Hi, I'd like us to build a robotic lawn mower for family gardens up to about 750 m². These are people who want the grass to stay short without thinking about it. It works on its own inside a boundary wire and goes home to charge. We plan 60,000 a year at a middle price, so cost matters, but it has to last years outdoors in sun and rain.

It should cut 220 mm wide, and the owner must be able to set the height from 20 to 50 mm without tools. It has to climb 35%. Please stay on our 18 V battery system and reckon with 25 W on average while mowing, for 65 minutes per charge. Keep it within 650 mm long, 450 wide and 260 high, so that it gets under benches, and below 9.5 kg, because people carry it by the tail. They also hose it down, so IPX5. It must meet IEC 60335-2-107. It has to notice when it bumps into something. When it is lifted or somebody hits STOP, the cutter must stand still within 2 seconds. STOP must survive a palm at 200 N. The charging station already exists. It gives 28 V at 1.3 A, and the mower backs onto it. Its two contacts are 28 mm apart and press down 150 mm above the lawn. They need an opening in the tail of at least 100 x 25 mm, centred at that height.

We have our own moulding hall, tool room, machine shop and assembly lines. Our regular suppliers do castings, sheet metal, rubber, springs, turned parts, powder metal, motors, circuit boards and packaging.

---

**Slope, grip and where the wheels go**

I start with the slope, because it sizes the drive. I plan for 8.3 kg, or 81 N. A 35% grade pulls back with 27 N, and I allow 8 N for rolling in grass. On a wheel of 104 mm radius, 35 N is 3.6 N m, or 1.8 N m for each of two driven wheels. A bought 18 V gearmotor with a 120:1 planetary gearbox gives 2 N m rated and 4.5 N m peak. At 36 rpm it drives 0.39 m/s. Its ball bearing sits about 22 mm inboard of the tyre's middle, and each wheel bears only about 27 N, so the wheel needs no bearing of its own. A 240 mm wheel would just fit under the 260 mm limit, with the 19 mm that the body needs above the tyre, but it would ask 2.1 N m. I stay at 208 mm.

Two separately driven wheels steer by their speed difference and turn on the spot. A steered axle would need another actuator and could not do that. Two casters carry the other end. A single one in the middle would stand where I want the battery and the charging slot.

Should the driven wheels lead or trail? I estimate two thirds of the weight on them and a centre of mass 100 mm up. Uphill, leading wheels then keep 43 N and need a friction of at least 27/43 = 0.63. Downhill they carry 60 N and need 0.45. Trailing wheels would swap these figures. I want the better grip where the mower must stop at the wire going downhill, so the driven wheels lead.

**The cutter**

A rigid steel bar, 220 x 40 x 2 mm, stores 20 J at 2,500 rpm and puts it into the first stone. I use three razor blades that hang freely on a moulded disc. Each weighs 2.5 g, carries 0.7 J and folds back. It pulls on its pivot with 0.0025 x 0.093 x 262² = 16 N. The tips run on a 110 mm radius at 29 m/s. A brushless motor turns the disc directly, with 0.1 N m rated.

The cutter can't stand on the axle line. The wheel motors end 60 mm apart, and the cutter's well is 112 mm across. I put it 107 mm behind the axle, which leaves 33 mm between motors and well for leads. The casters swing clear of the disc's guard by almost 40 mm.

For the height I move only the motor, in a cup that slides on two 6 mm rods. Raising the whole chassis would move wheels and casters too. A screw with 4 mm lead would take seven and a half turns and give no scale to read. A helical cam lifts the cup 30 mm in 270 degrees, so a knob with a pointer shows the setting. The ramp rises at about 16 degrees, too steep to rely on friction. A leaf spring therefore clicks into a wheel of 40 teeth, 9 degrees or 1 mm of height each.

**Dry inside, loose outside**

Sealing the visible shell would mean a gasket at the hatch, at STOP and at every seam. Instead, one plain tub with a lid holds the circuit boards. A 4 mm foam cord lies in the rim, and the lid's tongue squeezes it to 2.8 mm under 15 screws. A rubber bellows closes the sliding cup. The tub and the cutter's well each breathe through a membrane vent.

The body is then free to be a sensor. A switch strip at the nose would miss side blows and lifting. I set the whole body on four rubber buffers, 20 x 20 mm. It sways when it hits something and rises up to 10 mm when lifted. Magnets at nose and tail move over Hall sensors inside the sealed lid, so no wire or shaft passes the wall. STOP works the same way. Its key tilts 4 degrees, and its side walls land on wedges of the lid, which take the palm's load past the pivot. Two fences hold the tail's sway forward and sideways to 1.2 mm, because the gap beside the key is 2.5 mm.

STOP and lift clear a wired latch that disables the motor drivers and shorts the windings, whatever the controller does.

**Materials at 60,000 a year**

This volume pays for steel injection moulds. Thermoformed shells would need every opening trimmed and every boss added. Moulding asks for draft, even walls and thin ribs. It also decides how the body is divided. The skirt narrows to a waist, so it needs two cores and three slides. Cover, frame, bumper and hatch come off simpler tools as separate pieces.

The body's shells and the STOP key are ASA, for the sun, with main walls of 2.2 to 3.4 mm. Tub, lid, motor cup and disc are PA6-GF30 for stiffness. The drive wheels are PP-GF30 with a TPE tyre moulded on. Cam, toothed wheel and carrier are acetal, because they slide.

Some pieces need metal. The wheel's torque passes from the shaft's flats through a sintered stainless washer into three 6 mm pegs. At 4.5 N m each peg takes 4.5/(3 x 0.0135) = 111 N, or 3.9 MPa in shear. The caster stems are bent from 8 mm stainless rod, one piece for stem and axle. The disc's hub is turned aluminium with a broached hexagon, and the blades are stamped, hardened and ground.

**Power and leads**

65 minutes at 25 W is 27 Wh. Five 18650 cells give 18 V x 2.1 Ah = 38 Wh. Ten would double the bay for nothing. The pack lies at the tail, in a bay that opens downward and has a cover of its own.

The main board stands across the front of the tub, and the motors, battery and charging leads plug into it. Display, keypad and lid sensors meet on a second board. The sensor boards at nose and tail also carry a coil each, which hears the boundary wire. One ribbon joins lid and tub, with slack to stand the lid alongside. The cutter's lead has a loop for its 30 mm of travel and leaves the well through a slit seal.

**Putting it together**

Cam, carrier and toothed wheel are pinned together, the motor cup is hung on the cam, and this unit drops into the tub. Bellows and ring follow from below. Then come gearmotors, main board, charging socket and lid. Battery, casters, buffers, wheels, STOP key and knob go on from outside. The body snaps onto its clips, skirt and bumper are screwed on, and guard, disc and blades finish it. For service, blades and battery come out from below with simple hand tools. To lift the body off, skirt and bumper are unscrewed first, then the clips are pinched from below.

**Check against the brief**

- Cut 220 mm wide: met, 2 x 110 mm. Height 20 to 50 mm without tools: met, 20 mm plus the cam's 30, in 1 mm steps.
- Size: met, about 580 x 395 x 227 mm of 650 x 450 x 260. Mass: met at 8.3 of 9.5 kg.
- 35% slope: torque not shown. Driving straight takes 1.8 of 2 N m, but the 8 N for rolling is a guess to be measured; above 11 N the gearmotor must be stronger. Turning on the slope may draw on the 4.5 N m peak. Grip uphill on wet grass is to be tested; short of 0.63, the tyres need deeper lugs.
- 65 minutes at 25 W: met, with 27 of 38 Wh. The pack has 18 V, but please confirm that it fits your battery system.
- 750 m²: to be tested. One charge sweeps at most 0.39 x 0.22 x 3,900 s = 335 m², before overlap.
- Station: contacts met, but the opening only as drawn, with only 0.5 mm to spare at its lower edge. Tolerances can use that up, so the slot must come down 2 mm. The slot is at least 114 x 30 mm, and the contact faces lie 28 mm apart at 150 mm. Charging takes 32 of the station's 36 W, and the losses have to be measured.
- Cutter still within 2 s: to be tested; I estimate 0.9 s to fall below 20 rpm.
- Keeping inside the wire, docking, years outdoors, IPX5, bump sensing, STOP at 200 N, carrying by the tail and IEC 60335-2-107: to be tested.
- Cost: not costed; pieces and tools must be priced before release.

Some weak spots stay open. Along a wall, about 87 mm of grass stays uncut; whether that will do is yours to say. With all motors at their peak in 45 °C air, I estimate the wheel drivers at 119 °C against a limit of 125. That is too close for an estimate: it must be measured, and the board may need more copper. The buzzer sits under the sealed lid and will sound muffled, so its loudness must be measured. After a change to a lower setting the cutter may take half a minute to sink, since its well breathes slowly; it needs a freer vent. Some thin ribs, such as those where the main board's guides meet the wall, still have sharp roots and need a radius. The screw under the disc's hub has a right-hand thread although the disc turns both ways. A lock washer and a locking patch may keep it from falling out, but not from working loose, and then the disc could come down with its blades turning. So this screw has an adhesive coating on its thread instead of the patch, besides the lock washer. That costs a new screw each time the hub comes off, and a day for the adhesive to set before the disc may run. An endurance run must show that it holds. One need is still missed: the cutter driver's connections must be compared with its data sheet, pin by pin, before boards are ordered. The model has only bare boards, and the connections are unchecked.

design.py (build123d, millimetres) builds the pieces and their assembly, and ends with product, the parts list, where each made piece names the folder of its shop programs. Its other words: bodies: what moves as one, the first standing still; joins: how the copies of a body hold; joints: a tree, each at 0 in the pose drawn; stops: copies that meet at the end of a range; couples: gears, screws, belts and cables; followers: pushed along until they touch; rolls: how it runs on the floor; springs: their two ends; cables: drawn only; order: each copy with the way it comes from, and how far; show: about six seconds of the product at work; along: threaded on before the wire is fixed; bends: pressed aside as the other moves; yearly: how many are made in a year; spec: the ratings, loads, sizes and flows of such a product; drives: what moves each axis; tools: tool points with their payload; unit: two parts of one bought reducer or screw. Part 1 of 4:

FILE: design.py
"""Robotic lawn mower, 220 mm cut: two driven front wheels, two rear casters, a sealed chassis under a floating body.

x points forward from the drive axle, y to the left, z up from the lawn. Symmetric shells are built on the left and mirrored.
A corner of an outline is (x, y), or (x, y, radius) where it is rounded.
"""
import math
from bisect import bisect
from functools import cache

from build123d import *


# ---- Screws for plastics: diameter, head diameter, head height, pilot hole, clearance hole
SMALL = (2.9, 5.5, 2.4, 2.3, 3.2)
MEDIUM = (3.5, 6.6, 2.9, 2.8, 3.9)
LARGE = (4.2, 8, 3.5, 3.3, 4.6)
M4_HOLE, M6_HOLE = 4.4, 6.6
CORE_DRAFT = 0.55

# ---- Mouldings: radii of the inside corners between thick walls, and between thin ones or in narrow places
INSIDE_R, SMALL_INSIDE_R = 1.6, 1

# ---- Body: outlines from above, from the tail to the nose
WALL, COVER_WALL, HATCH_WALL, SEAM_GAP = 3.4, 3, 2.5, 0.8
BODY_PLAN = ((-366, 0), (-361, 56), (-332, 111), (-251, 161), (-130, 190), (0, 197), (104, 192), (153, 169), (184, 121), (204, 59), (209, 0))
COVER_PLAN = ((-344, 0), (-335, 55), (-299, 105), (-219, 145), (-119, 166), (0, 173), (91, 170), (137, 149), (165, 109), (186, 55), (192, 0))
RING_PLAN = ((-266, 0), (-257, 35), (-232, 59), (-190, 70), (-80, 75), (40, 77), (90, 64), (118, 34), (126, 0))
HATCH_PLAN = ((-245, 0), (-237, 26), (-215, 43), (-180, 50), (-80, 52), (30, 52), (66, 45), (88, 26), (95, 0))
SKIRT_PLAN = ((-357, 0), (-356, 36), (-358, 56), (-367, 81), (-365, 111), (-350, 137), (-319, 156), (-260, 169), (-200, 178), (-140, 186), (-60, 195))
SPINE_X, SPINE_HALF, FAN = -75, 120, 1.9  # the body's cross sections fan out from this stretch of the centre line

# ---- Top cover
COVER_CROWN = ((-360, 183), (-280, 193), (-180, 206), (-60, 211), (50, 209), (130, 196), (200, 167))  # height along the centre line
COVER_FALL = ((-360, 16), (-180, 26), (50, 28), (200, 30))  # how much lower it is at y = 150
HUMP_X, HUMP_Y, HUMP_Z = -2, 170, 226  # top of the hump over each wheel
HUMP_RISE, HUMP_R, HUMP_BLEND = 0.19, 116, 11
COVER_LIP, DECK_DROP = 4.5, 5
COVER_SCREWS = ((-285, 80), (-160, 116), (10, 116), (163, 55))
COVER_BOSS, CUP_FLOOR = 13, 2.5

# ---- Body frame: its wall leans in a little up to the belt line and more above it, then a shoulder runs up to the cover
PLAN_Z, LOW_LEAN, HIGH_LEAN, NOSE_LEDGE = 40, 0.026, 0.085, 3.5
BELT_LINE = ((-370, 150), (-250, 140), (-100, 132), (0, 116), (100, 101), (165, 107), (210, 119))
SHOULDER_DROP = ((-370, 8), (-150, 8), (0, 11), (120, 12), (210, 17))
SEAM = ((-400, 157), (-122, 91, 70), (-92, 78, 30), (-80, 60))  # (x, z), against the skirt
HEM = ((-80, 60), (-30, 39, 160), (50, 39, 500), (260, 51))  # (x, z)
BEZEL = ((-84, 143), (-73, 143, 8), (-63, 172, 10), (63, 172, 10), (73, 143, 8), (84, 143))  # (y, z), round the charging slot
WINDOW = ((-97, 132, 3), (-88, 157, 70), (-44, 201, 88), (40, 201, 88), (99, 143, 88), (101, 99, 4), (-18, 101, 90))  # (x, z)
WINDOW_Y, WINDOW_BLEND, SILL_Y, SILL_T = 176, 1.5, 187, 2.6
PAD_H, PAD_SINK = 3, 1.5  # floor and depth of the seats for the bosses of hatch ring and rear panel

# ---- Bumper
BUMPER_EDGE = ((175, 30), (151, 111, 42))  # (y, z)
BUMPER_HEM = ((195, 44), (161, 44, 8), (143, 58, 30))
BUMPER_LUGS, BUMPER_LUG_Z, BUMPER_LUG_T = ((148, -116), (180, 0), (148, 116)), 101, 2.5
BUMPER_LAND = 0.6  # radius of the inner edge, where the seam cuts the wall at a slant
PIP_R, PIP_HEIGHT = 1.9, 0.45

# ---- Skirt: hem and waist are sloping planes, (x, z, slope)
SKIRT_WALL, SKIRT_LEDGE = 3.1, 12
SKIRT_HEM, SKIRT_WAIST = (-380, 64, -0.07), (-355, 120, -0.196)
SKIRT_INSET = ((-370, 10), (-330, 13), (-250, 15), (-160, 10), (-70, 2))
FLUTE_X, FLUTE_PITCH, FLUTE_COUNT, FLUTE_DEPTH, FLUTE_RAKE = -245, 50, 3, 8, 0.44
SLOT_W, SLOT_H, SLOT_Z, SLOT_R = 116, 32, 152, 11
SIGN_W, SIGN_Z, SIGN_R, SIGN_FIELDS, SIGN_BEAD = 102, (89, 131), 5, 4, (0.9, 0.3)  # the frames of the warning signs; width and height of their bead
SKIRT_LUGS = ((-327, 58, 120), (-225, 134, 96), (-150, 148, 82))
GUSSET_Z = (130, 108, 120)  # lower edges of the webs on the two side towers and on the bumper's

# ---- Hatch and its ring
HATCH_CROWN = ((-250, 206), (-188, 212), (-114, 216), (0, 217), (100, 214.5))
HATCH_BOW, HATCH_GAP, HATCH_REAR, PANEL_FRONT, HATCH_OPEN = 750, 0.5, -186.8, -188.4, 113
HINGE_X, HINGE_Z, HINGE_D, HINGE_END = -175, 204.5, 6, 56
RIPPLE_X, RIPPLE_FROM, RIPPLE_PITCH, RIPPLE_HEIGHT = -114, 18, 12.5, 0.8
NOTCH_X, NOTCH_R, NOTCH_Z, NOTCH_BLEND = 94, 16, 204.5, 1.2
HATCH_REST, HATCH_RIB_Y = (85.5, 22), 44
CHEEK_PLAN, CHEEK_T = ((-205, 47), (10, 50.5)), 2.5  # the hinge's cheek from above
CHEEK_FOOT = ((-141, 203, 100), (-177, 191.5, 20))  # (x, z) of its lower edge
ARM_REACH, ARM_TOOTH = 25, 9.5  # with the hatch open, its arm ends so far ahead of the hinge, and is so deep there
HATCH_LUG, HATCH_LUG_LONG, HATCH_LUG_T = (-154, 45, 193.6), 7, 4  # the lug that stops the arm, from its rear, inner and lower corner
BEAM_X, BEAM_Y, BEAM_Z, BEAM_T = (-212, -140), 52, 186, 2.4  # the rib under the deck that carries lug and hinge
RING_SCREWS, PANEL_SCREW = (0.16, 0.6, 0.86), (-218, 24)  # cross sections of the ring's screws, and (x, y)

# ---- STOP key
STOP_CENTRE, STOP_R, STOP_HALF, STOP_GAP, STOP_WALL = -195, 113, 41, 2.5, 2.2
STOP_PLAN = ((-313, 0, 92), (-297.5, STOP_HALF, 4), (-259.5, STOP_HALF, 2), (-278.5, 0, 66), (-259.5, -STOP_HALF, 2), (-297.5, -STOP_HALF, 4))
STOP_TOP, STOP_BOW = (-290, 196.3, 0.09), 400  # its top slopes like a plane (x, z, slope) and is bowed across
STOP_Z, STOP_PIVOT, STOP_ARM_Y, STOP_TAIL, STOP_PIN, STOP_TRAVEL = 173, (-212, 179), 30, 38, (5, 80), 4
STOP_BEVEL_Z = 188.5
STOP_MAGNET, STOP_SPRING_Z, STOP_INSIDE_R = (-291, 0, 175), 190.5, 0.8
STOP_SPRING_D, STOP_WIRE, STOP_FREE = 9, 0.8, 29

# ---- Suspension posts
POSTS, POST_D, POST_H, POST_Z, POST_FLOOR = ((-236, 102), (116, 119)), 20, 20, 125, 3
POST_HEX, POST_PLATE, POST_PLAY = 21, 2, 0.3  # the buffers' hexagon plates
CLIP_D, CLIP_BORE, CLIP_PLAY = 17, 13.8, 0.5  # the tube that guides the body
CLIP_W, CLIP_T, CLIP_SPAN, CLIP_BASE, CLIP_GAP, CLIP_BARB = 12, 1.6, 28.4, 2.4, 0.4, 1.5  # the two arms that keep it on
CLIP_Z, CLIP_SHOULDER, CLIP_FLOOR, BODY_LIFT = POST_Z + POST_H, 8, 3, 10
CLIP_POCKET, TAIL_SWAY, FENCE_Z, FENCE_T = (15, 20.5), 1.2, 166, 2.4  # half sizes of the deck's pockets, and the fences beside the rear ones
LIFT_MAGNETS, MAGNET_D, MAGNET_H, MAGNET_PLAY = ((128, 0, 169.5), (-238, 0, 169.5)), 8, 4, 0.15

# ---- Drive wheels; along their own z, 0 is the inner face
AXLE_Z, WHEEL_Y, WHEEL_ANGLE = 104, 150, 57
TYRE_R, TYRE_W, TYRE_PARTING, LUG_COUNT, LUG_PHASE = 100, 31.5, 14, 15, 21
RIM_R, FACE_R, HUB_R, HUB_WEB, FACE_CONE = 96.6, 90, 22, (12, 15.5), 0.193
SPOKES, POCKET = 6, ((29, 0, 7), (79, -29, 6), (87, 0, 70), (79, 29, 6))
TRIM_T, TRIM_R, TRIM_TIP, TRIM_W, TRIM_SLOT = 2.3, (85.2, 89.7), 30, 24, (45, 13.5)
TRIM_STEP, TRIM_CORNER, POCKET_BLEND = (0.8, 0.5), 3, 2  # width and depth of the step round the trim's face
TRIM_PEG, TRIM_GATE_FLAT = 2.5, 0.5  # the flat on the rim that keeps the gate's vestige off the tyre
BACK_R, WHEEL_SCREWS, CATCHES = 92.5, (66, 3), 4
CAP_GROOVE = (1.8, 0.6)  # width and depth of the groove under the hub cap's rim, for its gate's vestige
DRIVE_PEGS, DRIVE_PEG_D, DRIVE_WASHER, SHAFT_FLATS = (13.5, 3), 6, (38, 3), (12, 10)
DRIVE_COLLAR_D, DRIVE_CHAMFER, HUB_NIP = 17, 0.3, 0.04  # the collar is so much shorter than the wheel's web is thick

# ---- Casters
CASTER_X, CASTER_Y, TRAIL = -299, 92, 22
CASTER_R, CASTER_HALF, CASTER_HUB, CASTER_GROOVES = 36.5, 20.5, 18.5, 16
STEM_D, STEM_BEND, STEM_SIDE, STEM_KNEE = 8, 12, 32, 76.5
STEM_TOP, STEM_PINS, STEM_PIN, STEM_CHAMFER = 151, (90.5, 145), (3, 12), 0.6
CASTER_SEAT_Z, CASTER_BUSH_D, CASTER_PEG_R = 94.6, 10, 20

# ---- Chassis
CHASSIS_PLAN = ((-310, 56, 14), (-196, 56, 18), (-160, 98, 18), (92, 98, 25), (150, 60, 25))
CHASSIS_WALL, CHASSIS_DRAFT, LID_WALL, LID_DRAFT = 3.4, 1.5, 3, 5
LOW_FLOOR_Z, FLOOR_Z, RIM_Z, LID_Z = 60, 80, 142, 166
RIM_W, RIM_T, GROOVE_DEPTH = 6.2, 3, 5
LID_GATE = (-93, 113.5, 14)  # x, y of the end, and width of the tab on the lid's flange through which it is filled
SIDE_SCREWS = ((-266, 66.5), (-203, 67), (-135, 108.5), (-52, 108.5), (52, 108.5), (127, 87.6), (160.5, 28))
CHASSIS_SCREWS = (*((x, side * y) for x, y in SIDE_SCREWS for side in (1, -1)), (-320.5, 0))
OUTRIGGERS = (((-307, 42), (-315, 104, 14), (-240, 126, 24), (-212, 123, 20), (-212, 42)), ((84, 90), (97, 144, 19), (139, 142, 19), (137, 60)))
OUTRIGGER_Z = 120
SPIGOT_Y, SPIGOT_HALF, SPIGOT_BORE, SPIGOT_FLOOR_Y, FLANGE_SCREW = 132, 33, 41, 97, 28.5
WELL_R, WELL_FLOOR_Z, WELL_TOP, WELL_SCREW_R = (53, 56), 96, 150, 44
ROD_R, ROD_ANGLE, ROD_D, ROD_Z, ROD_SEAT = 42, 112, 6, (98, 173), 5.5
BELLOWS_RING, BELLOWS_SCREW_R, BELLOWS_SQUEEZE = (39, 3.4), 47, 0.3  # inner radius and thickness
BELLOWS_RIB = (41.2, 43.7, 4)  # radii and height of the rib that keeps the ring flat between its screws
BATTERY_X, BATTERY, BATTERY_SCREWS = -257, (67, 69, 56), ((-280, 45), (-234, 45))
BAY_WALL, BATTERY_LID_Z, BATTERY_LID_T = 2.8, FLOOR_Z - 2, 3  # the lid's gasket is squeezed to 2
VENT, GASKET_T, GASKET_HOLE = (-195, 0), 3, 7
CHARGE_LEAD_Z, CHARGE_LEAD_D, CHARGE_LEAD_PITCH, GROMMET_HOLE = 116, 2, 3.2, 10  # the hole passes the leads' plug
LEAD_D, LEAD_GRIP, LEAD_SLIT, LEAD_SEAL = 4.5, 3.8, 0.2, ((-5.8, -6), (5.8, -6), (6.4, 6), (-6.4, 6))
FERRITE, FERRITE_D, FERRITE_LONG = (32, 11, 92), 13, 20
FLANGE_T, GEAR_RATIO = 11, 120

# ---- Boards
BOARD_T, BOARD_CORNER = 1.6, 2
MAIN_BOARD, MAIN_X, MAIN_Z, BOARD_RIBS = (140, 82), 100, 68, (-62, 12, 62)
GUIDE_TOP, GUIDE_GRIP, BOARD_PLAY, BOARD_LEAD_IN = 132, 3, 0.3, 3.5
GUIDE_T, GUIDE_LEG, GUIDE_R = 1.5, 10, 2.5  # the board's guides
MAIN_SOCKETS = {"battery": (-50, 29), "charge": (-22, 33), "cutter": (3, 28), "ribbon": (40, 31),  # across the board, and up from its middle
                "left": (-30, -28), "right": (30, -28)}
SENSOR_BOARD, SENSOR_SCREW_Y, SENSOR_Z = (22, 54), 22, 162
PANEL_BOARD, PANEL_X, PANEL_Z, PANEL_SCREWS = (100, 72), 8, 190.5, ((-35, 31), (51, 29))
PANEL_SOCKETS = {"ribbon": (34, -16), "front": (45, 16), "rear": (-33, -14), "stop": (-33, 2)}  # (x, y)

# ---- Console under the hatch
DISC_X, CONSOLE_Z, CONSOLE_HALF, CONSOLE_FRONT, CONSOLE_R = -107, 200, 46, 78, 55.5
CONSOLE_WALL, CONSOLE_INSIDE_R = 2.3, 0.8  # thin, so that no lump forms where it runs into the knob's tower
DISPLAY_X, DISPLAY, KEYS_X, TAIL_SLOT_X, FILM_T = -6, (27, 84), 39, 67.5, 0.5
PANE, PANE_T, PANE_GATE = (32, 86), 2, (6, 0.9)  # width and depth of the seat's notches for the pane's gate vestige
KNOB_WELL_R, KNOB_FLOOR_Z, KNOB_TICKS = 52.5, 183, 7
WELL_VENT = (DISC_X + 24, 0)  # under the knob; the cutter's well breathes by it as the bellows moves
KNOB_R, KNOB_EDGE_Z, KNOB_SEAT_Z, KNOB_TOP = 37, KNOB_FLOOR_Z + 1, 199, 206.5
KNOB_ANGLE, KNOB_TURN, KNOB_GRIPS = 72, 270, (-26.5, -23.5, -20.5, 20.5, 23.5, 26.5)
KNOB_HUB_Z, KNOB_RING, KNOB_RING_Z = 188, (14, 2), 184.9
KNOB_SHAFT_D, KNOB_GLAND_D = 14.6, 17.8  # the O-ring's two seats
RING_LEAD_IN = (20, 1.4, 0.8)  # ISO 3601-2: its angle, and its length on the shaft and in the gland
CAP_D, POINTER = 31, (33, 7)
CAP_LEG_Y, CAP_LEG_W, CAP_BARB, CAP_CATCH_Z = 11, 4, 0.6, 200

# ---- Cutting height and cutter, drawn at the lowest setting
CUT_LOW, CUT_HIGH, CUT_R = 20, 50, 110
CARRIER_Z, HEIGHT_TEETH, HEIGHT_R = (167, 170), 40, (33.2, 35)
HEIGHT_GATE_R, GATE_GROOVE = 13, (7, 0.8)  # where the height wheel is gated; width and depth of the carrier's groove under it
CAM_R, CAM_Z, CAM_PIN, CAM_PIN_Z, CAM_PIN_PLAY = (21.3, 23.8), 124, (2.5, 14), 178.2, 0.2
FOLLOWER_X, FOLLOWER_Z, FOLLOWER_D, FOLLOWER_LONG = -33, 130.1, 4, 14
LEAF_T, LEAF_R, LEAF_H, LEAF_NOSE, LEAF_SCREW, LEAF_FOOT = 0.4, 1.6, 7, 33, (-43.4, -21), (2.9, 3.2)
CUP_Z, CUP_R, CUP_WALL, CUP_LUG_Z = (38, 135), 28.5, 3, 105
GUIDE_BUSH_D, GUIDE_BUSH_LONG = 8, 8
CUTTER_MOTOR, CUTTER_SCREW_R = (42, 50), 15
MOTOR_RING, MOTOR_GROOVE = (38, 1.5), (2.1, 1.15)  # the O-ring under the motor's face; width and depth of its groove
GUARD_R, GUARD_H, GUARD_T = 114, 14, 2.8
CUP_GATE_R, CUP_GATE_POCKET = 21, (6, 0.8)  # where the cup is gated; diameter and depth of the guard's pockets under it
DISC_R, DISC_Z, DISC_T = 95, 23, 3
HUB_Z, HUB_D = (DISC_Z, DISC_Z + DISC_T, DISC_Z + 8.5, DISC_Z + 15.5), (16, 38, 18)  # spigot, flange and boss
HUB_HEX, HUB_PLAY, HUB_SCREW_R, HUB_CHAMFER = 8, 0.04, 14.5, 0.5
BLADE, BLADE_BEVEL, BLADE_PIVOT_R, BLADE_ANGLES = (35, 18, 0.6), 20, 84, (0, 120, 240)
BLADE_SHOULDER, BLADE_HOLE = (6, 1.1), 6.3
INSERT_D, INSERT_LONG, INSERT_HOLE = 6.3, 8, 5.6  # M4 heat-set insert: over its knurls, and the hole that its maker asks

# ---- Charging socket behind the slot
SOCKET_X, SOCKET_SCREW = (-347.5, -329.5, -327), (-321, 34)  # mouth, and both faces of the back wall
SOCKET_SWEEP = (24, 8)  # half width of the mouth's flat middle, and the angle at which its ends sweep forward
PLATE_Y, PLATE_Z, PLATE_W, PLATE_T, PLATE_SCREW_Z = 14, 149.7, 8, 0.5, 155.7
PLATE_LONG, PLATE_HIGH, PLATE_BEND = 19, 11, 1.5

# ======== Drawing aids ========
def curve(rows, level=False):
    """The cubic spline through rows of (t, value), as a function; level: it starts and ends level."""
    t, v = zip(*rows)
    h = [b - a for a, b in zip(t, t[1:])]
    s = [(b - a) / d for a, b, d in zip(v, v[1:], h)]
    first, last = ([0, 1, 0, 0], [0, 1, 0, 0]) if level else ([0, 2, 1, 3 * s[0]], [1, 2, 0, 3 * s[-1]])
    m = [first, *([q, 2 * (p + q), p, 3 * (q * a + p * b)] for p, q, a, b in zip(h, h[1:], s, s[1:])), last]
    for a, b in zip(m, m[1:]):
        b[1], b[3] = b[1] - b[0] / a[1] * a[2], b[3] - b[0] / a[1] * a[3]
    rate = [0.0] * (len(t) + 1)
    for k in reversed(range(len(t))):
        rate[k] = (m[k][3] - m[k][2] * rate[k + 1]) / m[k][1]

    def value(x):
        k = min(max(bisect(t, x) - 1, 0), len(h) - 1)
        f = (x - t[k]) / h[k]
        return (1 - f) ** 2 * ((1 + 2 * f) * v[k] + f * h[k] * rate[k]) + f * f * ((3 - 2 * f) * v[k + 1] + (f - 1) * h[k] * rate[k + 1])
    return value


def ease(f):
    f = min(max(f, 0), 1)
    return f * f * (3 - 2 * f)


def higher(a, b, blend):
    """The greater of two surfaces, with a blend where they cross."""
    return (a + b + math.hypot(a - b, blend)) / 2


def steps(a, b, count):
    return [a + (b - a) * k / count for k in range(count + 1)]


def polar(r, angle):
    return r * math.cos(math.radians(angle)), r * math.sin(math.radians(angle))


def both_sides(points):
    """Each point and its mirror image across the centre line."""
    return [(p[0], side * p[1], *p[2:]) for p in points for side in (1, -1)]


def symmetric(half):
    """The outline of which half is the left side."""
    return [*half, *((p[0], -p[1], *p[2:]) for p in reversed(half))]


def across_front(half):
    """The outline, seen from the front, of which half is the left side."""
    return [(-y, *rest) for y, *rest in half] + list(half[::-1])


def rectangle(x0, x1, y0, y1, r=0):
    return [(x0, y0, r), (x1, y0, r), (x1, y1, r), (x0, y1, r)]


def outline(corners, inset=0.0, z=0.0):
    """The closed wire through corners (x, y) or (x, y, radius), moved inward by inset."""
    p = [Vector(c[0], c[1], z) for c in corners]
    hand = math.copysign(1, sum(a.cross(b).Z for a, b in zip(p, p[1:] + p[:1])))
    ends, arcs = [], []
    for k, corner in enumerate(corners):
        a, b = (p[k] - p[k - 1]).normalized(), (p[(k + 1) % len(p)] - p[k]).normalized()
        tip = p[k] + Vector(0, 0, hand).cross(a + b) * (inset / (1 + a.dot(b)))
        if len(corner) > 2 and corner[2]:
            r = max(corner[2] - inset * math.copysign(1, hand * a.cross(b).Z), 0.3)
            half = math.acos(a.dot(b)) / 2
            middle = tip + (b - a).normalized() * r * (1 / math.cos(half) - 1)
            ends.append((tip - a * r * math.tan(half), tip + b * r * math.tan(half)))
            arcs.append([Edge.make_three_point_arc(ends[-1][0], middle, ends[-1][1])])
        else:
            ends.append((tip, tip))
            arcs.append([])
    return Wire([e for k in range(len(p)) for e in (Edge.make_line(ends[k - 1][1], ends[k][0]), *arcs[k])])


SIDE = Plane.XZ  # sketch (x, z), depth -y
FRONT = Plane.YZ  # sketch (y, z), depth x


def lofted(wires, ruled=False):
    solid = Solid.make_loft(wires, ruled)
    return solid if solid.volume > 0 else Solid(solid.wrapped.Complemented())


def prism(corners, root, tip, draft=0.0, inset=0.0, on=Plane.XY):
    """The outline extruded from root to tip, narrowing by the draft angle."""
    if not draft:
        return Solid.extrude(on * Face(outline(corners, inset, root)), on.z_dir * (tip - root))
    return lofted([on * outline(corners, inset + abs(z - root) * math.tan(math.radians(draft)), z) for z in (root, tip)], ruled=True)


def peg(x, y, root, tip, d, draft=0.7, on=Plane.XY):
    """A boss or a core pin: d across at its tip, and wider toward its root."""
    way, length = math.copysign(1, tip - root), abs(tip - root)
    foot = Plane(on.from_local_coords((x, y, root)), x_dir=on.x_dir, z_dir=on.z_dir * way)
    if not draft:
        return Solid.make_cylinder(d / 2, length, foot)
    return Solid.make_cone(d / 2 + length * math.tan(math.radians(draft)), d / 2, length, foot)


def pilot(x, y, mouth, floor, screw, on=Plane.XY):
    """The cored hole for a thread-forming screw; it has the pilot's size half way down."""
    return peg(x, y, mouth, floor, screw[3] - abs(floor - mouth) * math.tan(math.radians(CORE_DRAFT)), CORE_DRAFT, on)


def rib(a, b, root, tip, t=1.6, draft=0.7):
    """A straight rib from a to b, t thick at its tip."""
    way = (Vector(b) - Vector(a)).normalized()
    side = Vector(-way.Y, way.X) * (t / 2)
    return prism([tuple(p)[:2] for p in (Vector(a) - side, Vector(b) - side, Vector(b) + side, Vector(a) + side)], tip, root, -draft)


def turned(corners):
    """The profile (r, z[, corner radius]) revolved about z."""
    return Solid.revolve(SIDE * Face(outline(corners)), 360, Axis.Z)


def creases(part, inside=True):
    """The part's sharp inside corners, or its sharp outside ones."""
    sides = {}
    for face in part.faces():
        for edge in face.edges():
            sides.setdefault(edge, []).append(face)
    turns = {e: f[0].normal_at(e @ 0.5).cross(f[1].normal_at(e @ 0.5)).dot(e % 0.5) for e, f in sides.items() if len(f) == 2}
    return ShapeList(e for e, turn in turns.items() if (-turn if inside else turn) > 0.2)


def at_height(*heights):
    """Picks the edges that lie level at one of these heights."""
    return lambda edge: any(all(abs((edge @ f).Z - z) < 0.01 for f in (0, 0.5, 1)) for z in heights)


def round_tip(solid, tip, blend):
    return solid.fillet(blend, solid.edges().filter_by(at_height(tip))) if blend else solid


class Outline(BaseSketchObject):
    """A sketch of the outline through these corners."""

    def __init__(self, corners, inset=0.0, mode=Mode.ADD):
        super().__init__(Face(outline(corners, inset)), mode=mode)


class Pad(BasePartObject):
    """A drafted pad between two heights; subtracted, a pocket. blend: the radius round its tip."""

    def __init__(self, corners, root, tip, draft=0.0, inset=0.0, blend=0.0, mode=Mode.ADD):
        super().__init__(round_tip(prism(corners, root, tip, draft, inset), tip, blend), mode=mode)


class Boss(BasePartObject):
    """A drafted boss between two heights, d across at its tip."""

    def __init__(self, root, tip, d, draft=0.7, blend=0.0, mode=Mode.ADD):
        super().__init__(round_tip(peg(0, 0, root, tip, d, draft), tip, blend), mode=mode)


class CoredHole(Boss):
    """A drafted hole between two heights, d across at its floor."""

    def __init__(self, mouth, floor, d, draft=0.7, blend=0.0):
        super().__init__(mouth, floor, d, draft, blend, Mode.SUBTRACT)


class Pilot(BasePartObject):
    """The hole for a thread-forming screw."""

    def __init__(self, mouth, floor, screw):
        super().__init__(pilot(0, 0, mouth, floor, screw), mode=Mode.SUBTRACT)


class Rib(BasePartObject):
    """A drafted rib from a to b, between two heights."""

    def __init__(self, a, b, root, tip, t=1.6, draft=0.7, mode=Mode.ADD):
        super().__init__(rib(a, b, root, tip, t, draft), mode=mode)


STANDING = (Align.CENTER, Align.CENTER, Align.MIN)


def spline(points, tangents=None):
    return Edge.make_spline(points, tangents, parameters=list(range(len(points))), scale=False)


def blended(points, legs):
    """Edges along the points, each inner corner blended over its leg."""
    edges, last = [], points[0]
    for a, p, b, leg in zip(points, points[1:], points[2:], legs):
        start, end = (p + (q - p) * min(leg / (q - p).length, 0.45) for q in (a, b))
        edges += [Edge.make_line(last, start), *([Edge.make_bezier(start, p, end)] if leg else [])]
        last = end
    return [*edges, Edge.make_line(last, points[-1])]


def closed(*runs):
    """The wire made of these runs of edges, with straight lines from each run to the next."""
    links = [(a[-1] @ 1, b[0] @ 0) for a, b in zip(runs, runs[1:] + runs[:1])]
    return Wire([e for run, (p, q) in zip(runs, links) for e in (*run, *([Edge.make_line(p, q)] if (p - q).length > 1e-6 else []))])


# ======== The body's surfaces ========
@cache
def plan_points(plan):
    run = [0]
    for a, b in zip(plan, plan[1:]):
        run.append(run[-1] + math.dist(a, b))
    x, y = curve([(s, p[0]) for s, p in zip(run, plan)], level=True), curve([(s, p[1]) for s, p in zip(run, plan)])
    return [(x(s), y(s)) for s in steps(0, run[-1], 400)]


@cache
def station(u):
    """Foot and direction of the cross section u: 0 at the tail, 1 at the nose."""
    c, s = math.cos(math.pi * u), FAN * math.sin(math.pi * u)
    return SPINE_X - SPINE_HALF * c, -c / math.hypot(c, s), s / math.hypot(c, s)


def spot(u, r):
    x, dx, dy = station(u)
    return x + r * dx, r * dy


@cache
def section_at(x, y):
    """The cross section through a place on the left, and how far out on it the place lies."""
    seen = [(u, math.dist((x, y), (station(u)[0], 0))) for u in steps(0, 1, 2000)]
    return min(seen, key=lambda place: math.dist(spot(*place), (x, y)))


def at(u, r, z):
    return Vector(*spot(u, r), z)


@cache
def reach(plan, u):
    """How far out the section u meets that outline."""
    x0, dx, dy = station(u)
    seen = [((x - x0) * dx + y * dy, (x - x0) * dy - y * dx) for x, y in plan_points(plan)]
    return max(r + (q - r) * a / (a - b) for (r, a), (q, b) in zip(seen, seen[1:]) if min(a, b) < 1e-6 and max(a, b) > -1e-6)


crown, fall, hatch_crown = curve(COVER_CROWN), curve(COVER_FALL), curve(HATCH_CROWN)
belt_line, shoulder_drop, skirt_inset = curve(BELT_LINE), curve(SHOULDER_DROP), curve(SKIRT_INSET)


def cover_face(x, y):
    across = (y / 150) ** 2
    inward = HUMP_Y - abs(y)
    dome = crown(x) - fall(x) * across * (2 + across) / 3
    return higher(dome, HUMP_Z - HUMP_RISE * inward * (1 + inward / 125) - (x - HUMP_X) ** 2 / (2 * HUMP_R), HUMP_BLEND)


def cover_slope(x, y):
    return cover_face(x + 0.5, y) - cover_face(x - 0.5, y), cover_face(x, y + 0.5) - cover_face(x, y - 0.5)


def under_cover(x, y, depth=0.0):
    """Height of the surface that lies so deep under the cover's face."""
    return cover_face(x, y) - depth * math.hypot(1, *cover_slope(x, y))


def hanging(solid, x, y, depth):
    """The solid, cut off along the wall that lies so deep under the cover's face at x, y."""
    dx, dy = cover_slope(x, y)
    return solid.split(Plane((x, y, under_cover(x, y, depth)), z_dir=(-dx, -dy, 1)), keep=Keep.BOTTOM)


def cover_run(u, r0, r1, depth):
    return [spline([at(u, r, under_cover(*spot(u, r), depth)) for r in steps(r0, r1, 10)])]


def wall_radius(u, z):
    r = reach(BODY_PLAN, u)
    belt = belt_line(spot(u, r)[0])
    return r - LOW_LEAN * (min(z, belt) - PLAN_Z) - HIGH_LEAN * max(z - belt, 0)


def hatch_face(x, y):
    ring = (math.hypot(x - RIPPLE_X, y) - RIPPLE_FROM) / RIPPLE_PITCH
    return hatch_crown(x) - y * y / HATCH_BOW + RIPPLE_HEIGHT * math.sin(math.pi * ring) ** 2 * (0 < ring < 2)


def on_plane(plane, x):
    return plane[1] + plane[2] * (x - plane[0])


STATIONS = steps(0, 1, 48)


# ======== Top cover ========
def cover_section(u):
    hole, rim = reach(RING_PLAN, u) - 4, reach(COVER_PLAN, u)

    def point(r, depth):
        return at(u, r, under_cover(*spot(u, r), depth))
    face = [*cover_run(u, hole, rim - 4.5, 0),
            Edge.make_bezier(point(rim - 4.5, 0), point(rim - 0.1, 0), point(rim - 0.03, COVER_WALL)),
            Edge.make_line(point(rim - 0.03, COVER_WALL), point(rim, COVER_LIP))]
    under = [Edge.make_bezier(point(rim - 2.4, COVER_LIP), point(rim - 2.7, COVER_WALL), point(rim - 5.5, COVER_WALL)),
             *cover_run(u, rim - 5.5, hole, COVER_WALL)]
    return closed(face, under)


def stop_opening():
    """The way of the STOP key through cover and deck."""
    with BuildPart() as way:
        with BuildSketch(Plane.XY.offset(STOP_Z - 3)):
            Outline(rectangle(-330, -250, -STOP_HALF - STOP_GAP, STOP_HALF + STOP_GAP))
            with Locations((STOP_CENTRE, 0)):
                Circle(STOP_R + STOP_GAP, mode=Mode.INTERSECT)
        extrude(amount=45)
    return way.part


def cover_seat(x, y):
    """Height at which a boss of the cover stands in its cup in the deck."""
    return round(under_cover(x, y) - COVER_BOSS)


@cache
def make_top_cover():
    with BuildPart() as cover:
        add(lofted([cover_section(u) for u in STATIONS]))
        add(stop_opening(), mode=Mode.SUBTRACT)
        for x, y in COVER_SCREWS:
            seat = cover_seat(x, y)
            add(hanging(peg(x, y, seat + 20, seat, 7), x, y, COVER_WALL / 2))
            with Locations((x, y)):
                Pilot(seat - 1, seat + 10.5, MEDIUM)
        mirror(about=Plane.XZ)
    return cover.part


# ======== Body frame ========
def frame_run(u, depth, inner_r, low=28):
    """One face of the frame in the section u, so deep under its outside: wall, belt, shoulder and deck."""
    rim, x = reach(COVER_PLAN, u) + 1.5, spot(u, reach(BODY_PLAN, u))[0]
    belt, ledge = belt_line(x), NOSE_LEDGE * ease((x - 150) / 45)
    lean = math.hypot(1, *cover_slope(*spot(u, rim)))
    crease = under_cover(*spot(u, rim), DECK_DROP) - shoulder_drop(x) * lean
    corners = [at(u, wall_radius(u, low) - depth, low),
               at(u, wall_radius(u, belt) - depth, belt - ledge * depth / 16),
               at(u, wall_radius(u, belt + 9) - ledge - depth, belt + 9 - ledge * depth / 16),
               at(u, wall_radius(u, crease) - ledge - 0.95 * depth, crease - 0.45 * depth * lean),
               *(at(u, r, under_cover(*spot(u, r), DECK_DROP + depth)) for r in (rim - 0.35 * depth, rim - 5))]
    return [*blended(corners, (3, 3, 5 - depth / 2, 1.5)), *cover_run(u, rim - 5, inner_r, DECK_DROP + depth)]


def backward(run):
    return [e.reversed(reconstruct=True) for e in reversed(run)]


def under_frame(u, inner_r, low):
    """The section u of the room under the frame, from the middle of its wall in to inner_r and down to low."""
    run = frame_run(u, WALL / 2, inner_r, low)
    end = run[-1] @ 1
    return closed(run, [Edge.make_line(end, (end.X, end.Y, low))])


BEZEL_OUTLINE = [*BEZEL, (BEZEL[-1][0], 100), (BEZEL[0][0], 100)]


def frame_trims(grow=0.0):
    """What is open under the frame: along the side, round the charging slot's bezel, and for the bumper."""
    return [prism([*SEAM[:-1], *HEM, (260, -30), (-400, -30)], -260, 260, inset=-grow, on=SIDE),
            prism(BEZEL_OUTLINE, -420, -335, inset=-grow, on=FRONT),
            prism(across_front(BUMPER_EDGE), 125, 260, inset=-grow, on=FRONT)]


def window(side, grow=0.0):
    return prism(WINDOW, -side * WINDOW_Y, -side * 270, -9, inset=2 - grow, on=SIDE)


def window_sill():
    """The ledge on top of the bar that crosses the wheel."""
    mid_wall = [spot(u, wall_radius(u, 110) - WALL / 2) for u in steps(0.73, 0.465, 7)]
    with BuildPart() as sill:
        with BuildSketch(Plane.XY.offset(90)):
            Outline([(mid_wall[-1][0], SILL_Y), (mid_wall[0][0], SILL_Y), *mid_wall])
        extrude(amount=50)
        with Locations((0, 0, -SILL_T)):
            add(window(1), mode=Mode.INTERSECT)
    return sill.part


def from_deck(solid, x, y):
    return hanging(solid, x, y, DECK_DROP + WALL / 2)


def tower(x, y, z):
    """A screw boss that hangs from the deck down to z."""
    return from_deck(peg(x, y, under_cover(x, y), z, 9, 0.6), x, y)


def tower_cores(x, y, z):
    return [pilot(x, y, z - 1, z + 14, LARGE), peg(x, y, under_cover(x, y), z + 16.5, 5, 0.6)]


def stout_tower(x, y, z):
    """Thickens a tower that has no web, above its screw."""
    return from_deck(peg(x, y, under_cover(x, y), z + 14.5, 13, 0.6), x, y)


def stout_core(x, y, z):
    return peg(x, y, under_cover(x, y), z + 17.5, 8.4, 0.6)


def gusset(x, y, low):
    """The web that ties the tower at x, y to deck and wall."""
    u, r = section_at(x, y)
    with BuildPart() as web:
        extrude(Face(under_frame(u, r, low - 1)), amount=2, both=True)
        Rib(spot(u, r + 1), spot(u, r + 90), 220, low, 1.5, CORE_DRAFT, mode=Mode.INTERSECT)
    return web.part


def pad_top(x, y):
    return x, y, round(under_cover(x, y, DECK_DROP) - PAD_SINK, 1)


def ring_screws():
    """Places of the hatch ring's screws, with the height of their seat in the deck."""
    return [pad_top(*spot(u, reach(HATCH_PLAN, u) + 11)) for u in RING_SCREWS]


def clip_pocket(x, y, inset):
    long, wide = CLIP_POCKET
    return prism(rectangle(x - long, x + long, y - wide, y + wide, 5), CLIP_Z + CLIP_SHOULDER + inset, 205, -1.5, inset=inset * 0.8)


def cover_cup(x, y, inset):
    return peg(x, y, cover_seat(x, y) + 20, cover_seat(x, y) - CUP_FLOOR + inset, 16 - 2 * inset, 2)


def hatch_stop():
    """A rib under the deck at the hatch's hinge, with the lug that stops the open hatch"""
    x, y, low = HATCH_LUG
    top = low + HATCH_LUG_T
    with BuildPart() as beam:
        add(from_deck(rib(*((end, BEAM_Y) for end in BEAM_X), HINGE_Z, BEAM_Z, BEAM_T), HINGE_X, BEAM_Y))
        with BuildSketch(FRONT.offset(x)):
            Outline([(y, low), (BEAM_Y, low), (BEAM_Y, top + BEAM_T), (BEAM_Y - BEAM_T, top), (y, top)])
        extrude(amount=HATCH_LUG_LONG)
    return beam.part


@cache
def frame_blank():
    """The frame before the side cores open its wheel windows."""
    side_lug, nose_lug = (*BUMPER_LUGS[2], BUMPER_LUG_Z), (*BUMPER_LUGS[1], BUMPER_LUG_Z)
    towers, pads = [*SKIRT_LUGS, side_lug], [*ring_screws(), pad_top(*PANEL_SCREW)]
    slot_x, slot_y, deck = CLIP_W / 2 + 1, CLIP_SPAN / 2 + CLIP_GAP, DECK_DROP + WALL / 2
    with BuildPart() as frame:
        add(lofted([closed(frame_run(u, 0, 16), backward(frame_run(u, WALL, 16))) for u in STATIONS]))
        add(frame_trims(), mode=Mode.SUBTRACT)
        add(window_sill())
        # Openings for the console and the STOP key
        with BuildSketch(Plane.XY.offset(180)):
            Outline(symmetric([(CHEEK_PLAN[0][0], CONSOLE_HALF + 4.5), (CONSOLE_FRONT + 5.5, CONSOLE_HALF + 4.5, 34)]))
            with Locations((DISC_X, 0)):
                Circle(CONSOLE_R + 4.5)
        extrude(amount=40, mode=Mode.SUBTRACT)
        add(stop_opening(), mode=Mode.SUBTRACT)
        # Towers for skirt and bumper, pockets for the posts' clips, cups for the cover's bosses, screw pads
        add([*(tower(*p) for p in towers), stout_tower(*towers[0]),
             *(from_deck(clip_pocket(x, y, 0), x, y) for x, y in POSTS),
             *(from_deck(cover_cup(x, y, 0), x, y) for x, y in COVER_SCREWS),
             *(from_deck(peg(x, y, z + 20, z - PAD_H, 10.5, 1), x, y) for x, y, z in pads)])
        add([gusset(x, y, low) for (x, y, _), low in zip(towers[1:], GUSSET_Z)])
        add([*(core for p in towers for core in tower_cores(*p)), stout_core(*towers[0]),
             *(clip_pocket(x, y, CLIP_FLOOR) for x, y in POSTS),
             *(cover_cup(x, y, CUP_FLOOR) for x, y in COVER_SCREWS)], mode=Mode.SUBTRACT)
        with Locations(*POSTS):
            CoredHole(CLIP_Z, CLIP_Z + 20, CLIP_D + CLIP_PLAY, 0)
            with PolarLocations(0, 2):
                Pad(rectangle(-slot_x, slot_x, slot_y - CLIP_GAP - CLIP_T - CLIP_BARB - 0.2, slot_y), CLIP_Z, CLIP_Z + 20, mode=Mode.SUBTRACT)
        with Locations(*((x, y, cover_seat(x, y)) for x, y in COVER_SCREWS)):
            CoredHole(-4, 1, MEDIUM[4], 0)
        with Locations(*pads):
            CoredHole(8, 0, 6.4, 1)
            CoredHole(-6, 1, SMALL[4], 0)
        # One post carries the hatch's pin, and one its free end
        with Locations((HINGE_X, HINGE_END - 3)):
            Boss(under_cover(HINGE_X, HINGE_END, deck), HINGE_Z - HINGE_D / 2 - 0.1, 4.4)
        with Locations(HATCH_REST):
            Boss(under_cover(*HATCH_REST, deck), hatch_face(HATCH_REST[0] + 2, HATCH_REST[1] + 2) - HATCH_WALL - 0.1, 4)
        add(hatch_stop())
        mirror(about=Plane.XZ)
        # On the centre line, the bumper's middle tower and the seats of the two lift magnets
        add([tower(*nose_lug), stout_tower(*nose_lug), *(from_deck(peg(x, y, z + 30, z, MAGNET_D + 4), x, y) for x, y, z in LIFT_MAGNETS)])
        add([*tower_cores(*nose_lug), stout_core(*nose_lug)], mode=Mode.SUBTRACT)
        with Locations(*LIFT_MAGNETS):
            CoredHole(-1, MAGNET_H, MAGNET_D + MAGNET_PLAY, 0)
            CoredHole(30, MAGNET_H + 2, MAGNET_D)
    return frame.part


def on_wall_face(edge):
    ends = [(*section_at(p.X, abs(p.Y)), p.Z) for p in (edge @ 0, edge @ 1)]
    return all(wall_radius(u, z) - r < WALL / 3 for u, r, z in ends)

def make_body_frame():
    with BuildPart() as frame:
        add(frame_blank())
        add([window(1), window(-1)], mode=Mode.SUBTRACT)
        cut = [window(side).shell() for side in (1, -1)]
        rims = frame.edges(Select.LAST).filter_by(on_wall_face).filter_by(lambda e: min(c.distance_to(e @ 0.5) for c in cut) < 0.02)
        fillet(rims, WINDOW_BLEND)
    return frame.part


# ======== Bumper ========
def pips(point, normal):
    """Two of the small domes that roughen bumper and skirt, left and right."""
    dome = Pos(0, 0, PIP_HEIGHT - PIP_R) * Rot(90, 0, 0) * Solid.make_sphere(PIP_R, angle3=180)
    sides = ((point, normal), (Vector(point.X, -point.Y, point.Z), Vector(normal.X, -normal.Y, normal.Z)))
    return [Plane(p, x_dir=Vector(0, 0, 1).cross(n), z_dir=n).location * dome for p, n in sides]


def bumper_point(u, depth, z):
    """So deep under the bumper's face; sections beyond 1 lie on the right."""
    return at(u, reach(BODY_PLAN, min(u, 2 - u)) - SEAM_GAP / 2 - depth, z)


def bumper_band(outer, inner):
    """The band that the bumper is cut from, between two depths under its face."""
    corners = ((outer, 25), (outer, 125), (inner, 125), (inner, 25))
    return lofted([Wire.make_polygon([bumper_point(u, *corner) for corner in corners]) for u in steps(0.76, 1.24, 32)])


def bumper_pips():
    domes = []
    for row, z in enumerate(range(65, 106, 7)):
        for k in range(row % 2, 12 - row // 2, 2):
            u = 1 - (k + 0.5) * 0.011
            along = bumper_point(u + 0.001, 0, z) - bumper_point(u - 0.001, 0, z)
            domes += pips(bumper_point(u, 0, z), Vector(0, 0, 1).cross(along).normalized())
    return domes


def bumper_screw_pins():
    return [peg(x, y, -40, BUMPER_LUG_Z + 0.5, LARGE[4], 0) for x, y in BUMPER_LUGS]


@cache
def bumper_blank():
    """The bumper before the side pins core its screw holes."""
    channel = across_front([(7, -BUMPER_LUG_T), (7, -10), (9, -10), (9, 0)])
    with BuildPart() as bumper:
        add(bumper_band(0, WALL))
        with BuildSketch(FRONT.offset(125)):
            Outline(across_front(BUMPER_EDGE), SEAM_GAP)
        extrude(amount=135, mode=Mode.INTERSECT)
        with BuildSketch(FRONT.offset(100)):
            Outline(across_front([(BUMPER_HEM[0][0], 20), *BUMPER_HEM]))
        extrude(amount=160, mode=Mode.SUBTRACT)
        back = bumper.faces().sort_by_distance(bumper_point(1, 2 * WALL, BUMPER_LUG_Z))[0]
        fillet(back.edges().filter_by(lambda edge: (edge @ 0.5).Z > BUMPER_HEM[-1][1] + 2), BUMPER_LAND)
        add(bumper_pips())
        with BuildPart():  # channels that reach back under the frame's towers
            with Locations(*(Plane((x, y, BUMPER_LUG_Z), x_dir=FRONT.x_dir, z_dir=FRONT.z_dir) for x, y in BUMPER_LUGS)):
                Pad(channel, -7, 50, -0.5, inset=0.06)
            add(bumper_band(WALL / 2, 60), mode=Mode.INTERSECT)
    return bumper.part


def make_bumper():
    with BuildPart() as bumper:
        add(bumper_blank())
        add(bumper_screw_pins(), mode=Mode.SUBTRACT)
    return bumper.part


# ======== Skirt ========
SKIRT_STATIONS = steps(0, 0.5, 110)
SKIRT_ROWS = (*range(-64, 0, 4), *steps(0, 1.25, 15))  # mm above the waist, then fractions of the way down to the hem
WAIST_ROW = SKIRT_ROWS.index(0)


def skirt_point(u, r, row):
    x = spot(u, r)[0]
    waist = on_plane(SKIRT_WAIST, x)
    return at(u, r, waist - row if row < 0 else waist + row * (on_plane(SKIRT_HEM, x) - waist))


def skirt_radius(u, row):
    """The skirt's face: a band flush with the frame, a ledge in to the waist, then the flare with caster lobes and flutes."""
    x = spot(u, reach(BODY_PLAN, u))[0]
    band = wall_radius(u, on_plane(SKIRT_WAIST, x) + 22) - SEAM_GAP / 2
    waist = band - skirt_inset(x)
    if row <= 0:
        return waist + (band - waist) * ease(-row / SKIRT_LEDGE) + 0.015 * max(-row - SKIRT_LEDGE, 0)
    flare = max(reach(SKIRT_PLAN, u) - waist, 1.5)
    plain = min(flare, 2.5 + 13 * ease((x + 330) / 70))
    lobe = flare - plain
    rise = max(1 - (1 - min(row / 0.94, 1)) / (0.98 - 0.75 * math.exp(-lobe / 20)), 0)
    r = waist + plain * min(row, 1) + lobe * math.sin(1.6 * rise * rise / (rise + 0.25)) / math.sin(1.28) + 1.5 * max(row - 1, 0)
    p = skirt_point(u, r, row)
    phase = (p.X + FLUTE_RAKE * (p.Z - 56) - FLUTE_X) / FLUTE_PITCH + 0.92
    if 0 < phase < FLUTE_COUNT:
        tooth = phase % 1
        r += FLUTE_DEPTH * ease(tooth / 0.95) * ease((1 - tooth) / 0.17) * ease(row / 0.2) * max(1 - row, 0) ** 0.8
    return r


def skirt_face(u, row):
    return skirt_point(u, skirt_radius(u, row), row)


@cache
def skirt_grid():
    """Radii of the skirt's outer and inner face; both widen away from the waist, so that the mould's two cores draw."""
    outer = [[skirt_radius(u, row) for row in SKIRT_ROWS] for u in SKIRT_STATIONS]
    points = [[skirt_face(u, row) for row in SKIRT_ROWS] for u in SKIRT_STATIONS]
    inner, last, low = [], len(points) - 1, len(SKIRT_ROWS) - 1
    toward_waist = [*((j, j - 1) for j in range(1, WAIST_ROW + 1)), *((j, j + 1) for j in range(low - 1, WAIST_ROW - 1, -1))]
    for i, u in enumerate(SKIRT_STATIONS):
        column = []
        for j, r in enumerate(outer[i]):
            along = points[min(i + 1, last)][j] - points[i - 1][j] if i else Vector(0, 1, 0)
            normal = along.cross(points[i][min(j + 1, low)] - points[i][max(j - 1, 0)]).normalized()
            column.append(r - SKIRT_WALL / abs(normal.dot(Vector(*station(u)[1:]))))
        for j, k in toward_waist:
            column[j] = min(column[j], column[k] - 0.025 * abs(points[i][j].Z - points[i][k].Z))
        inner.append(column)
    return outer, inner


def skirt_line(j, depth):
    """Row j of the skirt, at that fraction of the way through its wall."""
    outer, inner = skirt_grid()
    points = [skirt_point(u, a[j] + (b[j] - a[j]) * depth, SKIRT_ROWS[j]) for u, a, b in zip(SKIRT_STATIONS, outer, inner)]
    return spline([*(Vector(p.X, -p.Y, p.Z) for p in points[:0:-1]), *points])


def skirt_trims(grow=0.0):
    """What lies above the skirt's top edge and below its hem."""
    with BuildPart() as above:
        with BuildSketch(SIDE):
            Outline([(-440, 166.5), *SEAM[1:], (-70, 45), (20, 45), (20, 260), (-440, 260)], -SEAM_GAP - grow)
        extrude(amount=300, both=True)
        with BuildSketch(FRONT.offset(-450)):
            Outline(BEZEL_OUTLINE, SEAM_GAP + grow)
        extrude(amount=115, mode=Mode.SUBTRACT)
    hem = [(x, on_plane(SKIRT_HEM, x), r) for x, r in ((-440, 0), (-130, 35))]
    return [above.part, prism([*hem, (-106, 62, 20), (20, 60), (20, -20), (-440, -20)], -300, 300, inset=-grow, on=SIDE)]


def charging_slot():
    slot = rectangle(-SLOT_W / 2, SLOT_W / 2, SLOT_Z - SLOT_H / 2, SLOT_Z + SLOT_H / 2, SLOT_R)
    return prism(slot, -353.5, -440, -4, inset=1, on=FRONT)


def skirt_layer(outer, inner):
    """The layer between two fractions of the way through the skirt's wall."""
    return lofted([closed([skirt_line(j, outer)], backward([skirt_line(j, inner)])) for j in range(len(SKIRT_ROWS))])


def skirt_inside(depth):
    """All that lies inside the skirt, from that fraction of the way through its wall."""
    return lofted([closed([skirt_line(j, depth)]) for j in range(len(SKIRT_ROWS))])


def skirt_pips():
    """Three rows along the tail's hem, by which the mower is carried, and a field up each side of the signs."""
    domes = []
    for k, row in enumerate((0.9, 0.79, 0.68, 0.5, 0.32, 0.2, 0.08)):
        for n in range(1 + k % 2, 16, 2):
            u = n * 0.0062 - 0.003
            if 0.055 < u < 0.039 + 0.008 * k if k > 2 else u < 0.046 + 0.006 * k:
                along, down = skirt_face(u + 0.002, row) - skirt_face(u - 0.002, row), skirt_face(u, row + 0.03) - skirt_face(u, row - 0.03)
                domes += pips(skirt_face(u, row), along.cross(down).normalized())
    return domes


def sign_frames():
    """The bead round and between the four fields under the charging slot."""
    (low, high), (width, height) = SIGN_Z, SIGN_BEAD
    with BuildPart() as frames:
        with BuildSketch(FRONT.offset(-380)):
            with Locations((0, (low + high) / 2)):
                RectangleRounded(SIGN_W, high - low, SIGN_R)
                RectangleRounded(SIGN_W - 2 * width, high - low - 2 * width, SIGN_R - width, mode=Mode.SUBTRACT)
                with GridLocations(SIGN_W / SIGN_FIELDS, 0, SIGN_FIELDS - 1, 1):
                    Rectangle(width, high - low - width)
        extrude(amount=50)
        add(skirt_layer(-height / SKIRT_WALL, 0.5), mode=Mode.INTERSECT)
    return frames.part


def skirt_lug_place(x, y):
    """A lug runs along its own y, out to the tail or to the side."""
    return Pos(x, y) * Rot(0, 0, 90 if x < -300 else 0)


@cache
def skirt_blank():
    """The skirt before the rear slide opens its charging slot."""
    with BuildPart() as lugs:  # channels under the frame's towers
        with Locations(*(Pos(0, 0, z) * skirt_lug_place(x, y) for x, y, z in SKIRT_LUGS)):
            Pad([(-9, -7, 4), (9, -7, 4), (9, 60), (-9, 60)], -WALL, 0)
            for side in (1, -1):
                Rib((side * 8, 2), (side * 8, 59), -1, -10, 1.5)
            CoredHole(-4, 1, LARGE[4], 0)
        add(skirt_inside(0.5), mode=Mode.INTERSECT)
    with BuildPart() as skirt:
        add(skirt_layer(0, 1))
        add(skirt_trims(), mode=Mode.SUBTRACT)
        add([*skirt_pips(), sign_frames()])
        add([lug for left in lugs.solids() for lug in (left, left.mirror(Plane.XZ))])
    return skirt.part


def make_skirt():
    with BuildPart() as skirt:
        add(skirt_blank())
        add(charging_slot(), mode=Mode.SUBTRACT)
    return skirt.part


# ======== Hatch ========
def ring_corners(u):
    """The hatch ring's section: its face from the inner lip out to the cover, and its underside back again."""
    inner, outer = reach(HATCH_PLAN, u), reach(RING_PLAN, u)
    top = hatch_face(*spot(u, inner)) + 1.3
    foot, heel = (under_cover(*spot(u, r), -0.2) for r in (outer, outer - 3.5))
    face = [(inner - 0.15, top - 7), (inner, top), (inner + 5.5, top - 0.3), (outer - 0.06, foot + 2.2), (outer, foot)]
    return face, [(outer - 3.5, heel), (inner + 5, top - 2.7), (inner + 2.2, top - 2.5), (inner + 1.9, top - 7)]


def ring_section(u):
    face, under = ([at(u, *p) for p in run] for run in ring_corners(u))
    return closed(blended(face, (0.8, 2.5, 1)), blended(under, (0, 0)))


def ring_wall(u):
    """The plane through the middle of the ring's sloping wall, at the screw in the section u."""
    (r0, z0), (r1, z1) = ring_corners(u)[0][2:4]
    slope, r = (z1 - z0) / (r1 - r0), reach(HATCH_PLAN, u) + 11
    return Plane(at(u, r, z0 + slope * (r - r0) - 1.2), z_dir=(-slope * station(u)[1], -slope * station(u)[2], 1))


def make_hatch_ring():
    play = HINGE_D / 2 + 0.15
    with BuildPart() as ring:
        add(lofted([ring_section(u) for u in STATIONS]))
        # Screw bosses, the notch for the hatch's pin, and room for its cheek
        add([peg(x, y, z + 20, z, 6).split(ring_wall(u), keep=Keep.BOTTOM) for u, (x, y, z) in zip(RING_SCREWS, ring_screws())])
        with Locations(*ring_screws()):
            Pilot(-1, 7.3, SMALL)
        with BuildSketch(SIDE.offset(-45)):
            Outline(rectangle(HINGE_X - play, HINGE_X + play, 195, HINGE_Z + play))
        extrude(amount=44 - HINGE_END, mode=Mode.SUBTRACT)
        with BuildSketch(Plane.XY.offset(195)):
            Outline([(HATCH_REAR, 45), (HATCH_REAR, 49), (HATCH_REAR + 3, 50.7), (HINGE_X + play, 50.7), (HINGE_X + play, 45)])
        extrude(amount=25, mode=Mode.SUBTRACT)
        mirror(about=Plane.XZ)
    return ring.part


def hatch_slab(xs):
    """The bowed and rippled wall that hatch and rear panel are cut from."""
    def run(x, depth, way):
        return [spline([Vector(x, y, hatch_face(x, y) - depth) for y in steps(-way * 57, way * 57, 36)])]
    return lofted([closed(run(x, 0, 1), run(x, HATCH_WALL, -1)) for x in xs])


def hatch_outline():
    half = [Vector(*spot(u, reach(HATCH_PLAN, u) - HATCH_GAP), 190) for u in STATIONS]
    edge = Edge.make_spline([*half, *(Vector(p.X, -p.Y, p.Z) for p in half[-2:0:-1])], periodic=True)
    return Solid.extrude(Face(Wire([edge])), (0, 0, 40))


def hatch_rib(y):
    section = ((-0.75, 1.2), (0.75, 1.2), (0.6, 6), (-0.6, 6))
    return lofted([Wire.make_polygon([(x, y + w, hatch_face(x, y) - d) for w, d in section]) for x in steps(HINGE_X + 14, 50, 6)])


def hatch_cheeks():
    """Each cheek of the hinge runs out forward as a rim, and back as an arm that comes up under the frame's lug when the hatch is open"""
    def when_shut(ahead, up, *radius):
        p = Vector(ahead, up).rotate(Axis.Z, -HATCH_OPEN)
        return HINGE_X + p.X, HINGE_Z + p.Y, *radius
    root, face = HATCH_LUG[0] - HINGE_X - 3, HATCH_LUG[2] - HINGE_Z
    top = [(x, hatch_face(x, CHEEK_PLAN[0][1]) - 1.5) for x in steps(HATCH_REAR + 0.2, CHEEK_PLAN[-1][0], 8)]
    with BuildPart() as cheeks:
        with BuildSketch(SIDE):
            Outline([*top, *CHEEK_FOOT, when_shut(root, face, 4), when_shut(ARM_REACH, face), when_shut(ARM_REACH, face - ARM_TOOTH)])
        extrude(amount=HINGE_END, both=True)
        Rib(*CHEEK_PLAN, 215, 185, CHEEK_T, CORE_DRAFT, mode=Mode.INTERSECT)
        mirror(about=Plane.XZ)
    return cheeks.part


def make_hatch():
    with BuildPart() as hatch:
        add(hatch_slab(steps(HATCH_REAR, 100, 90)))
        add([hatch_rib(side * HATCH_RIB_Y) for side in (1, -1)])
        with Locations((NOTCH_X, 0)):  # the finger notch with its wall
            Boss(hatch_face(NOTCH_X, 0) - 1.4, NOTCH_Z, 2 * NOTCH_R + 3.2, 1)
        add(hatch_outline(), mode=Mode.INTERSECT)
        with Locations((NOTCH_X, 0)):
            CoredHole(216, NOTCH_Z - 1, 2 * NOTCH_R - 0.4, 1)
        fillet(hatch.edges().sort_by_distance((NOTCH_X - NOTCH_R + 1, 0, 220))[0], NOTCH_BLEND)
        add(hatch_cheeks())
        with Locations(SIDE.shift_origin((HINGE_X, 0, HINGE_Z))):
            for side in (1, -1):
                Boss(side * 48, side * HINGE_END, HINGE_D, 0)
    return hatch.part


def make_rear_panel():
    x, y, z = pad_top(*PANEL_SCREW)
    with BuildPart() as panel:
        add(hatch_slab(steps(-250, PANEL_FRONT, 5)))
        add(hatch_outline(), mode=Mode.INTERSECT)
        with Locations(*both_sides([PANEL_SCREW])):
            Boss(hatch_face(x, y) - 1.2, z, 6)
            Pilot(z - 1, z + 7.3, SMALL)
    return panel.part


# ======== STOP key and suspension ========
def stop_cap(inset):
    """The STOP key's cap: upright through the cover, bevelled above it, with a bowed top."""
    x, z, slope = STOP_TOP
    plan = [(u, v, max(r, inset + 1.5 * SMALL_INSIDE_R)) for u, v, r in STOP_PLAN]
    rear = [(u + 4 * (u > x), v, r + 5.5 * (r < 10)) for u, v, r in plan]
    sections = [outline(plan, inset, STOP_Z - bool(inset)),
                outline([(u, v, r + 0.5 * (r < 10)) for u, v, r in plan], inset + 0.5, STOP_BEVEL_Z),
                outline(rear, inset + 5.5, 206)]
    bow = Plane((x - 60, 0, z - inset - 60 * slope - STOP_BOW * math.hypot(1, slope)), x_dir=(0, 1, 0), z_dir=(1, 0, slope))
    with BuildPart() as cap:
        add(lofted(sections, ruled=True))
        with Locations(bow):
            Cylinder(STOP_BOW, 200, align=STANDING, mode=Mode.INTERSECT)
    return cap.part


STOP_PIN_HOLE, STOP_FITTED = STOP_PIN[0] + 0.25, STOP_SPRING_Z - LID_Z
STOP_SPRINGS = both_sides([(STOP_MAGNET[0], SENSOR_SCREW_Y)])


def make_stop_key():
    magnet_z = STOP_MAGNET[2]
    with BuildPart() as key:
        add(stop_cap(0))
        fillet(key.faces().sort_by(Axis.Z)[-1].edges(), 1.4)
        # Arms, spring cups and magnet seat
        with Locations(*both_sides([(0, STOP_ARM_Y)])):
            Rib((-272, 0), (STOP_PIVOT[0] + STOP_TAIL + 2, 0), STOP_Z, STOP_Z + 12, 3.4)
        with BuildPart(mode=Mode.SUBTRACT) as hollow:
            add(stop_cap(STOP_WALL))
            with Locations(*both_sides([(0, STOP_ARM_Y + 0.8)])):  # webs that carry the arms on through the cap
                Rib((-315, 0), (-255, 0), 204, STOP_Z - 2, 1.4, CORE_DRAFT, mode=Mode.SUBTRACT)
            fillet(creases(hollow.part, inside=False).filter_by(at_height(STOP_Z - 1, STOP_BEVEL_Z), reverse=True), STOP_INSIDE_R)
        with BuildPart():
            with Locations(*STOP_SPRINGS):
                Boss(204, 185, STOP_SPRING_D + 3.2)
            with Locations(STOP_MAGNET[:2]):
                Boss(204, magnet_z, MAGNET_D + 3)
            add(stop_cap(STOP_WALL / 2), mode=Mode.INTERSECT)
        with Locations(*STOP_SPRINGS):
            CoredHole(184, STOP_SPRING_Z, STOP_SPRING_D + 0.4)
            CoredHole(188, 193, STOP_SPRING_D - 2.4)
        with Locations(STOP_MAGNET[:2]):
            CoredHole(STOP_Z, magnet_z + MAGNET_H, MAGNET_D + MAGNET_PLAY, 0)
            CoredHole(STOP_Z + MAGNET_H, 193.6, MAGNET_D - 1.4)
        with Locations(SIDE):
            with Locations(STOP_PIVOT):
                Hole(STOP_PIN_HOLE / 2)
    return key.part


def make_stop_spring():
    with BuildPart() as spring:
        Cylinder(STOP_SPRING_D / 2, STOP_FITTED, align=STANDING)
        Hole(STOP_SPRING_D / 2 - STOP_WIRE)
    return spring.part


CLIP_CATCH = CLIP_SHOULDER + CLIP_FLOOR + BODY_LIFT
CLIP_TOP = CLIP_CATCH + 6
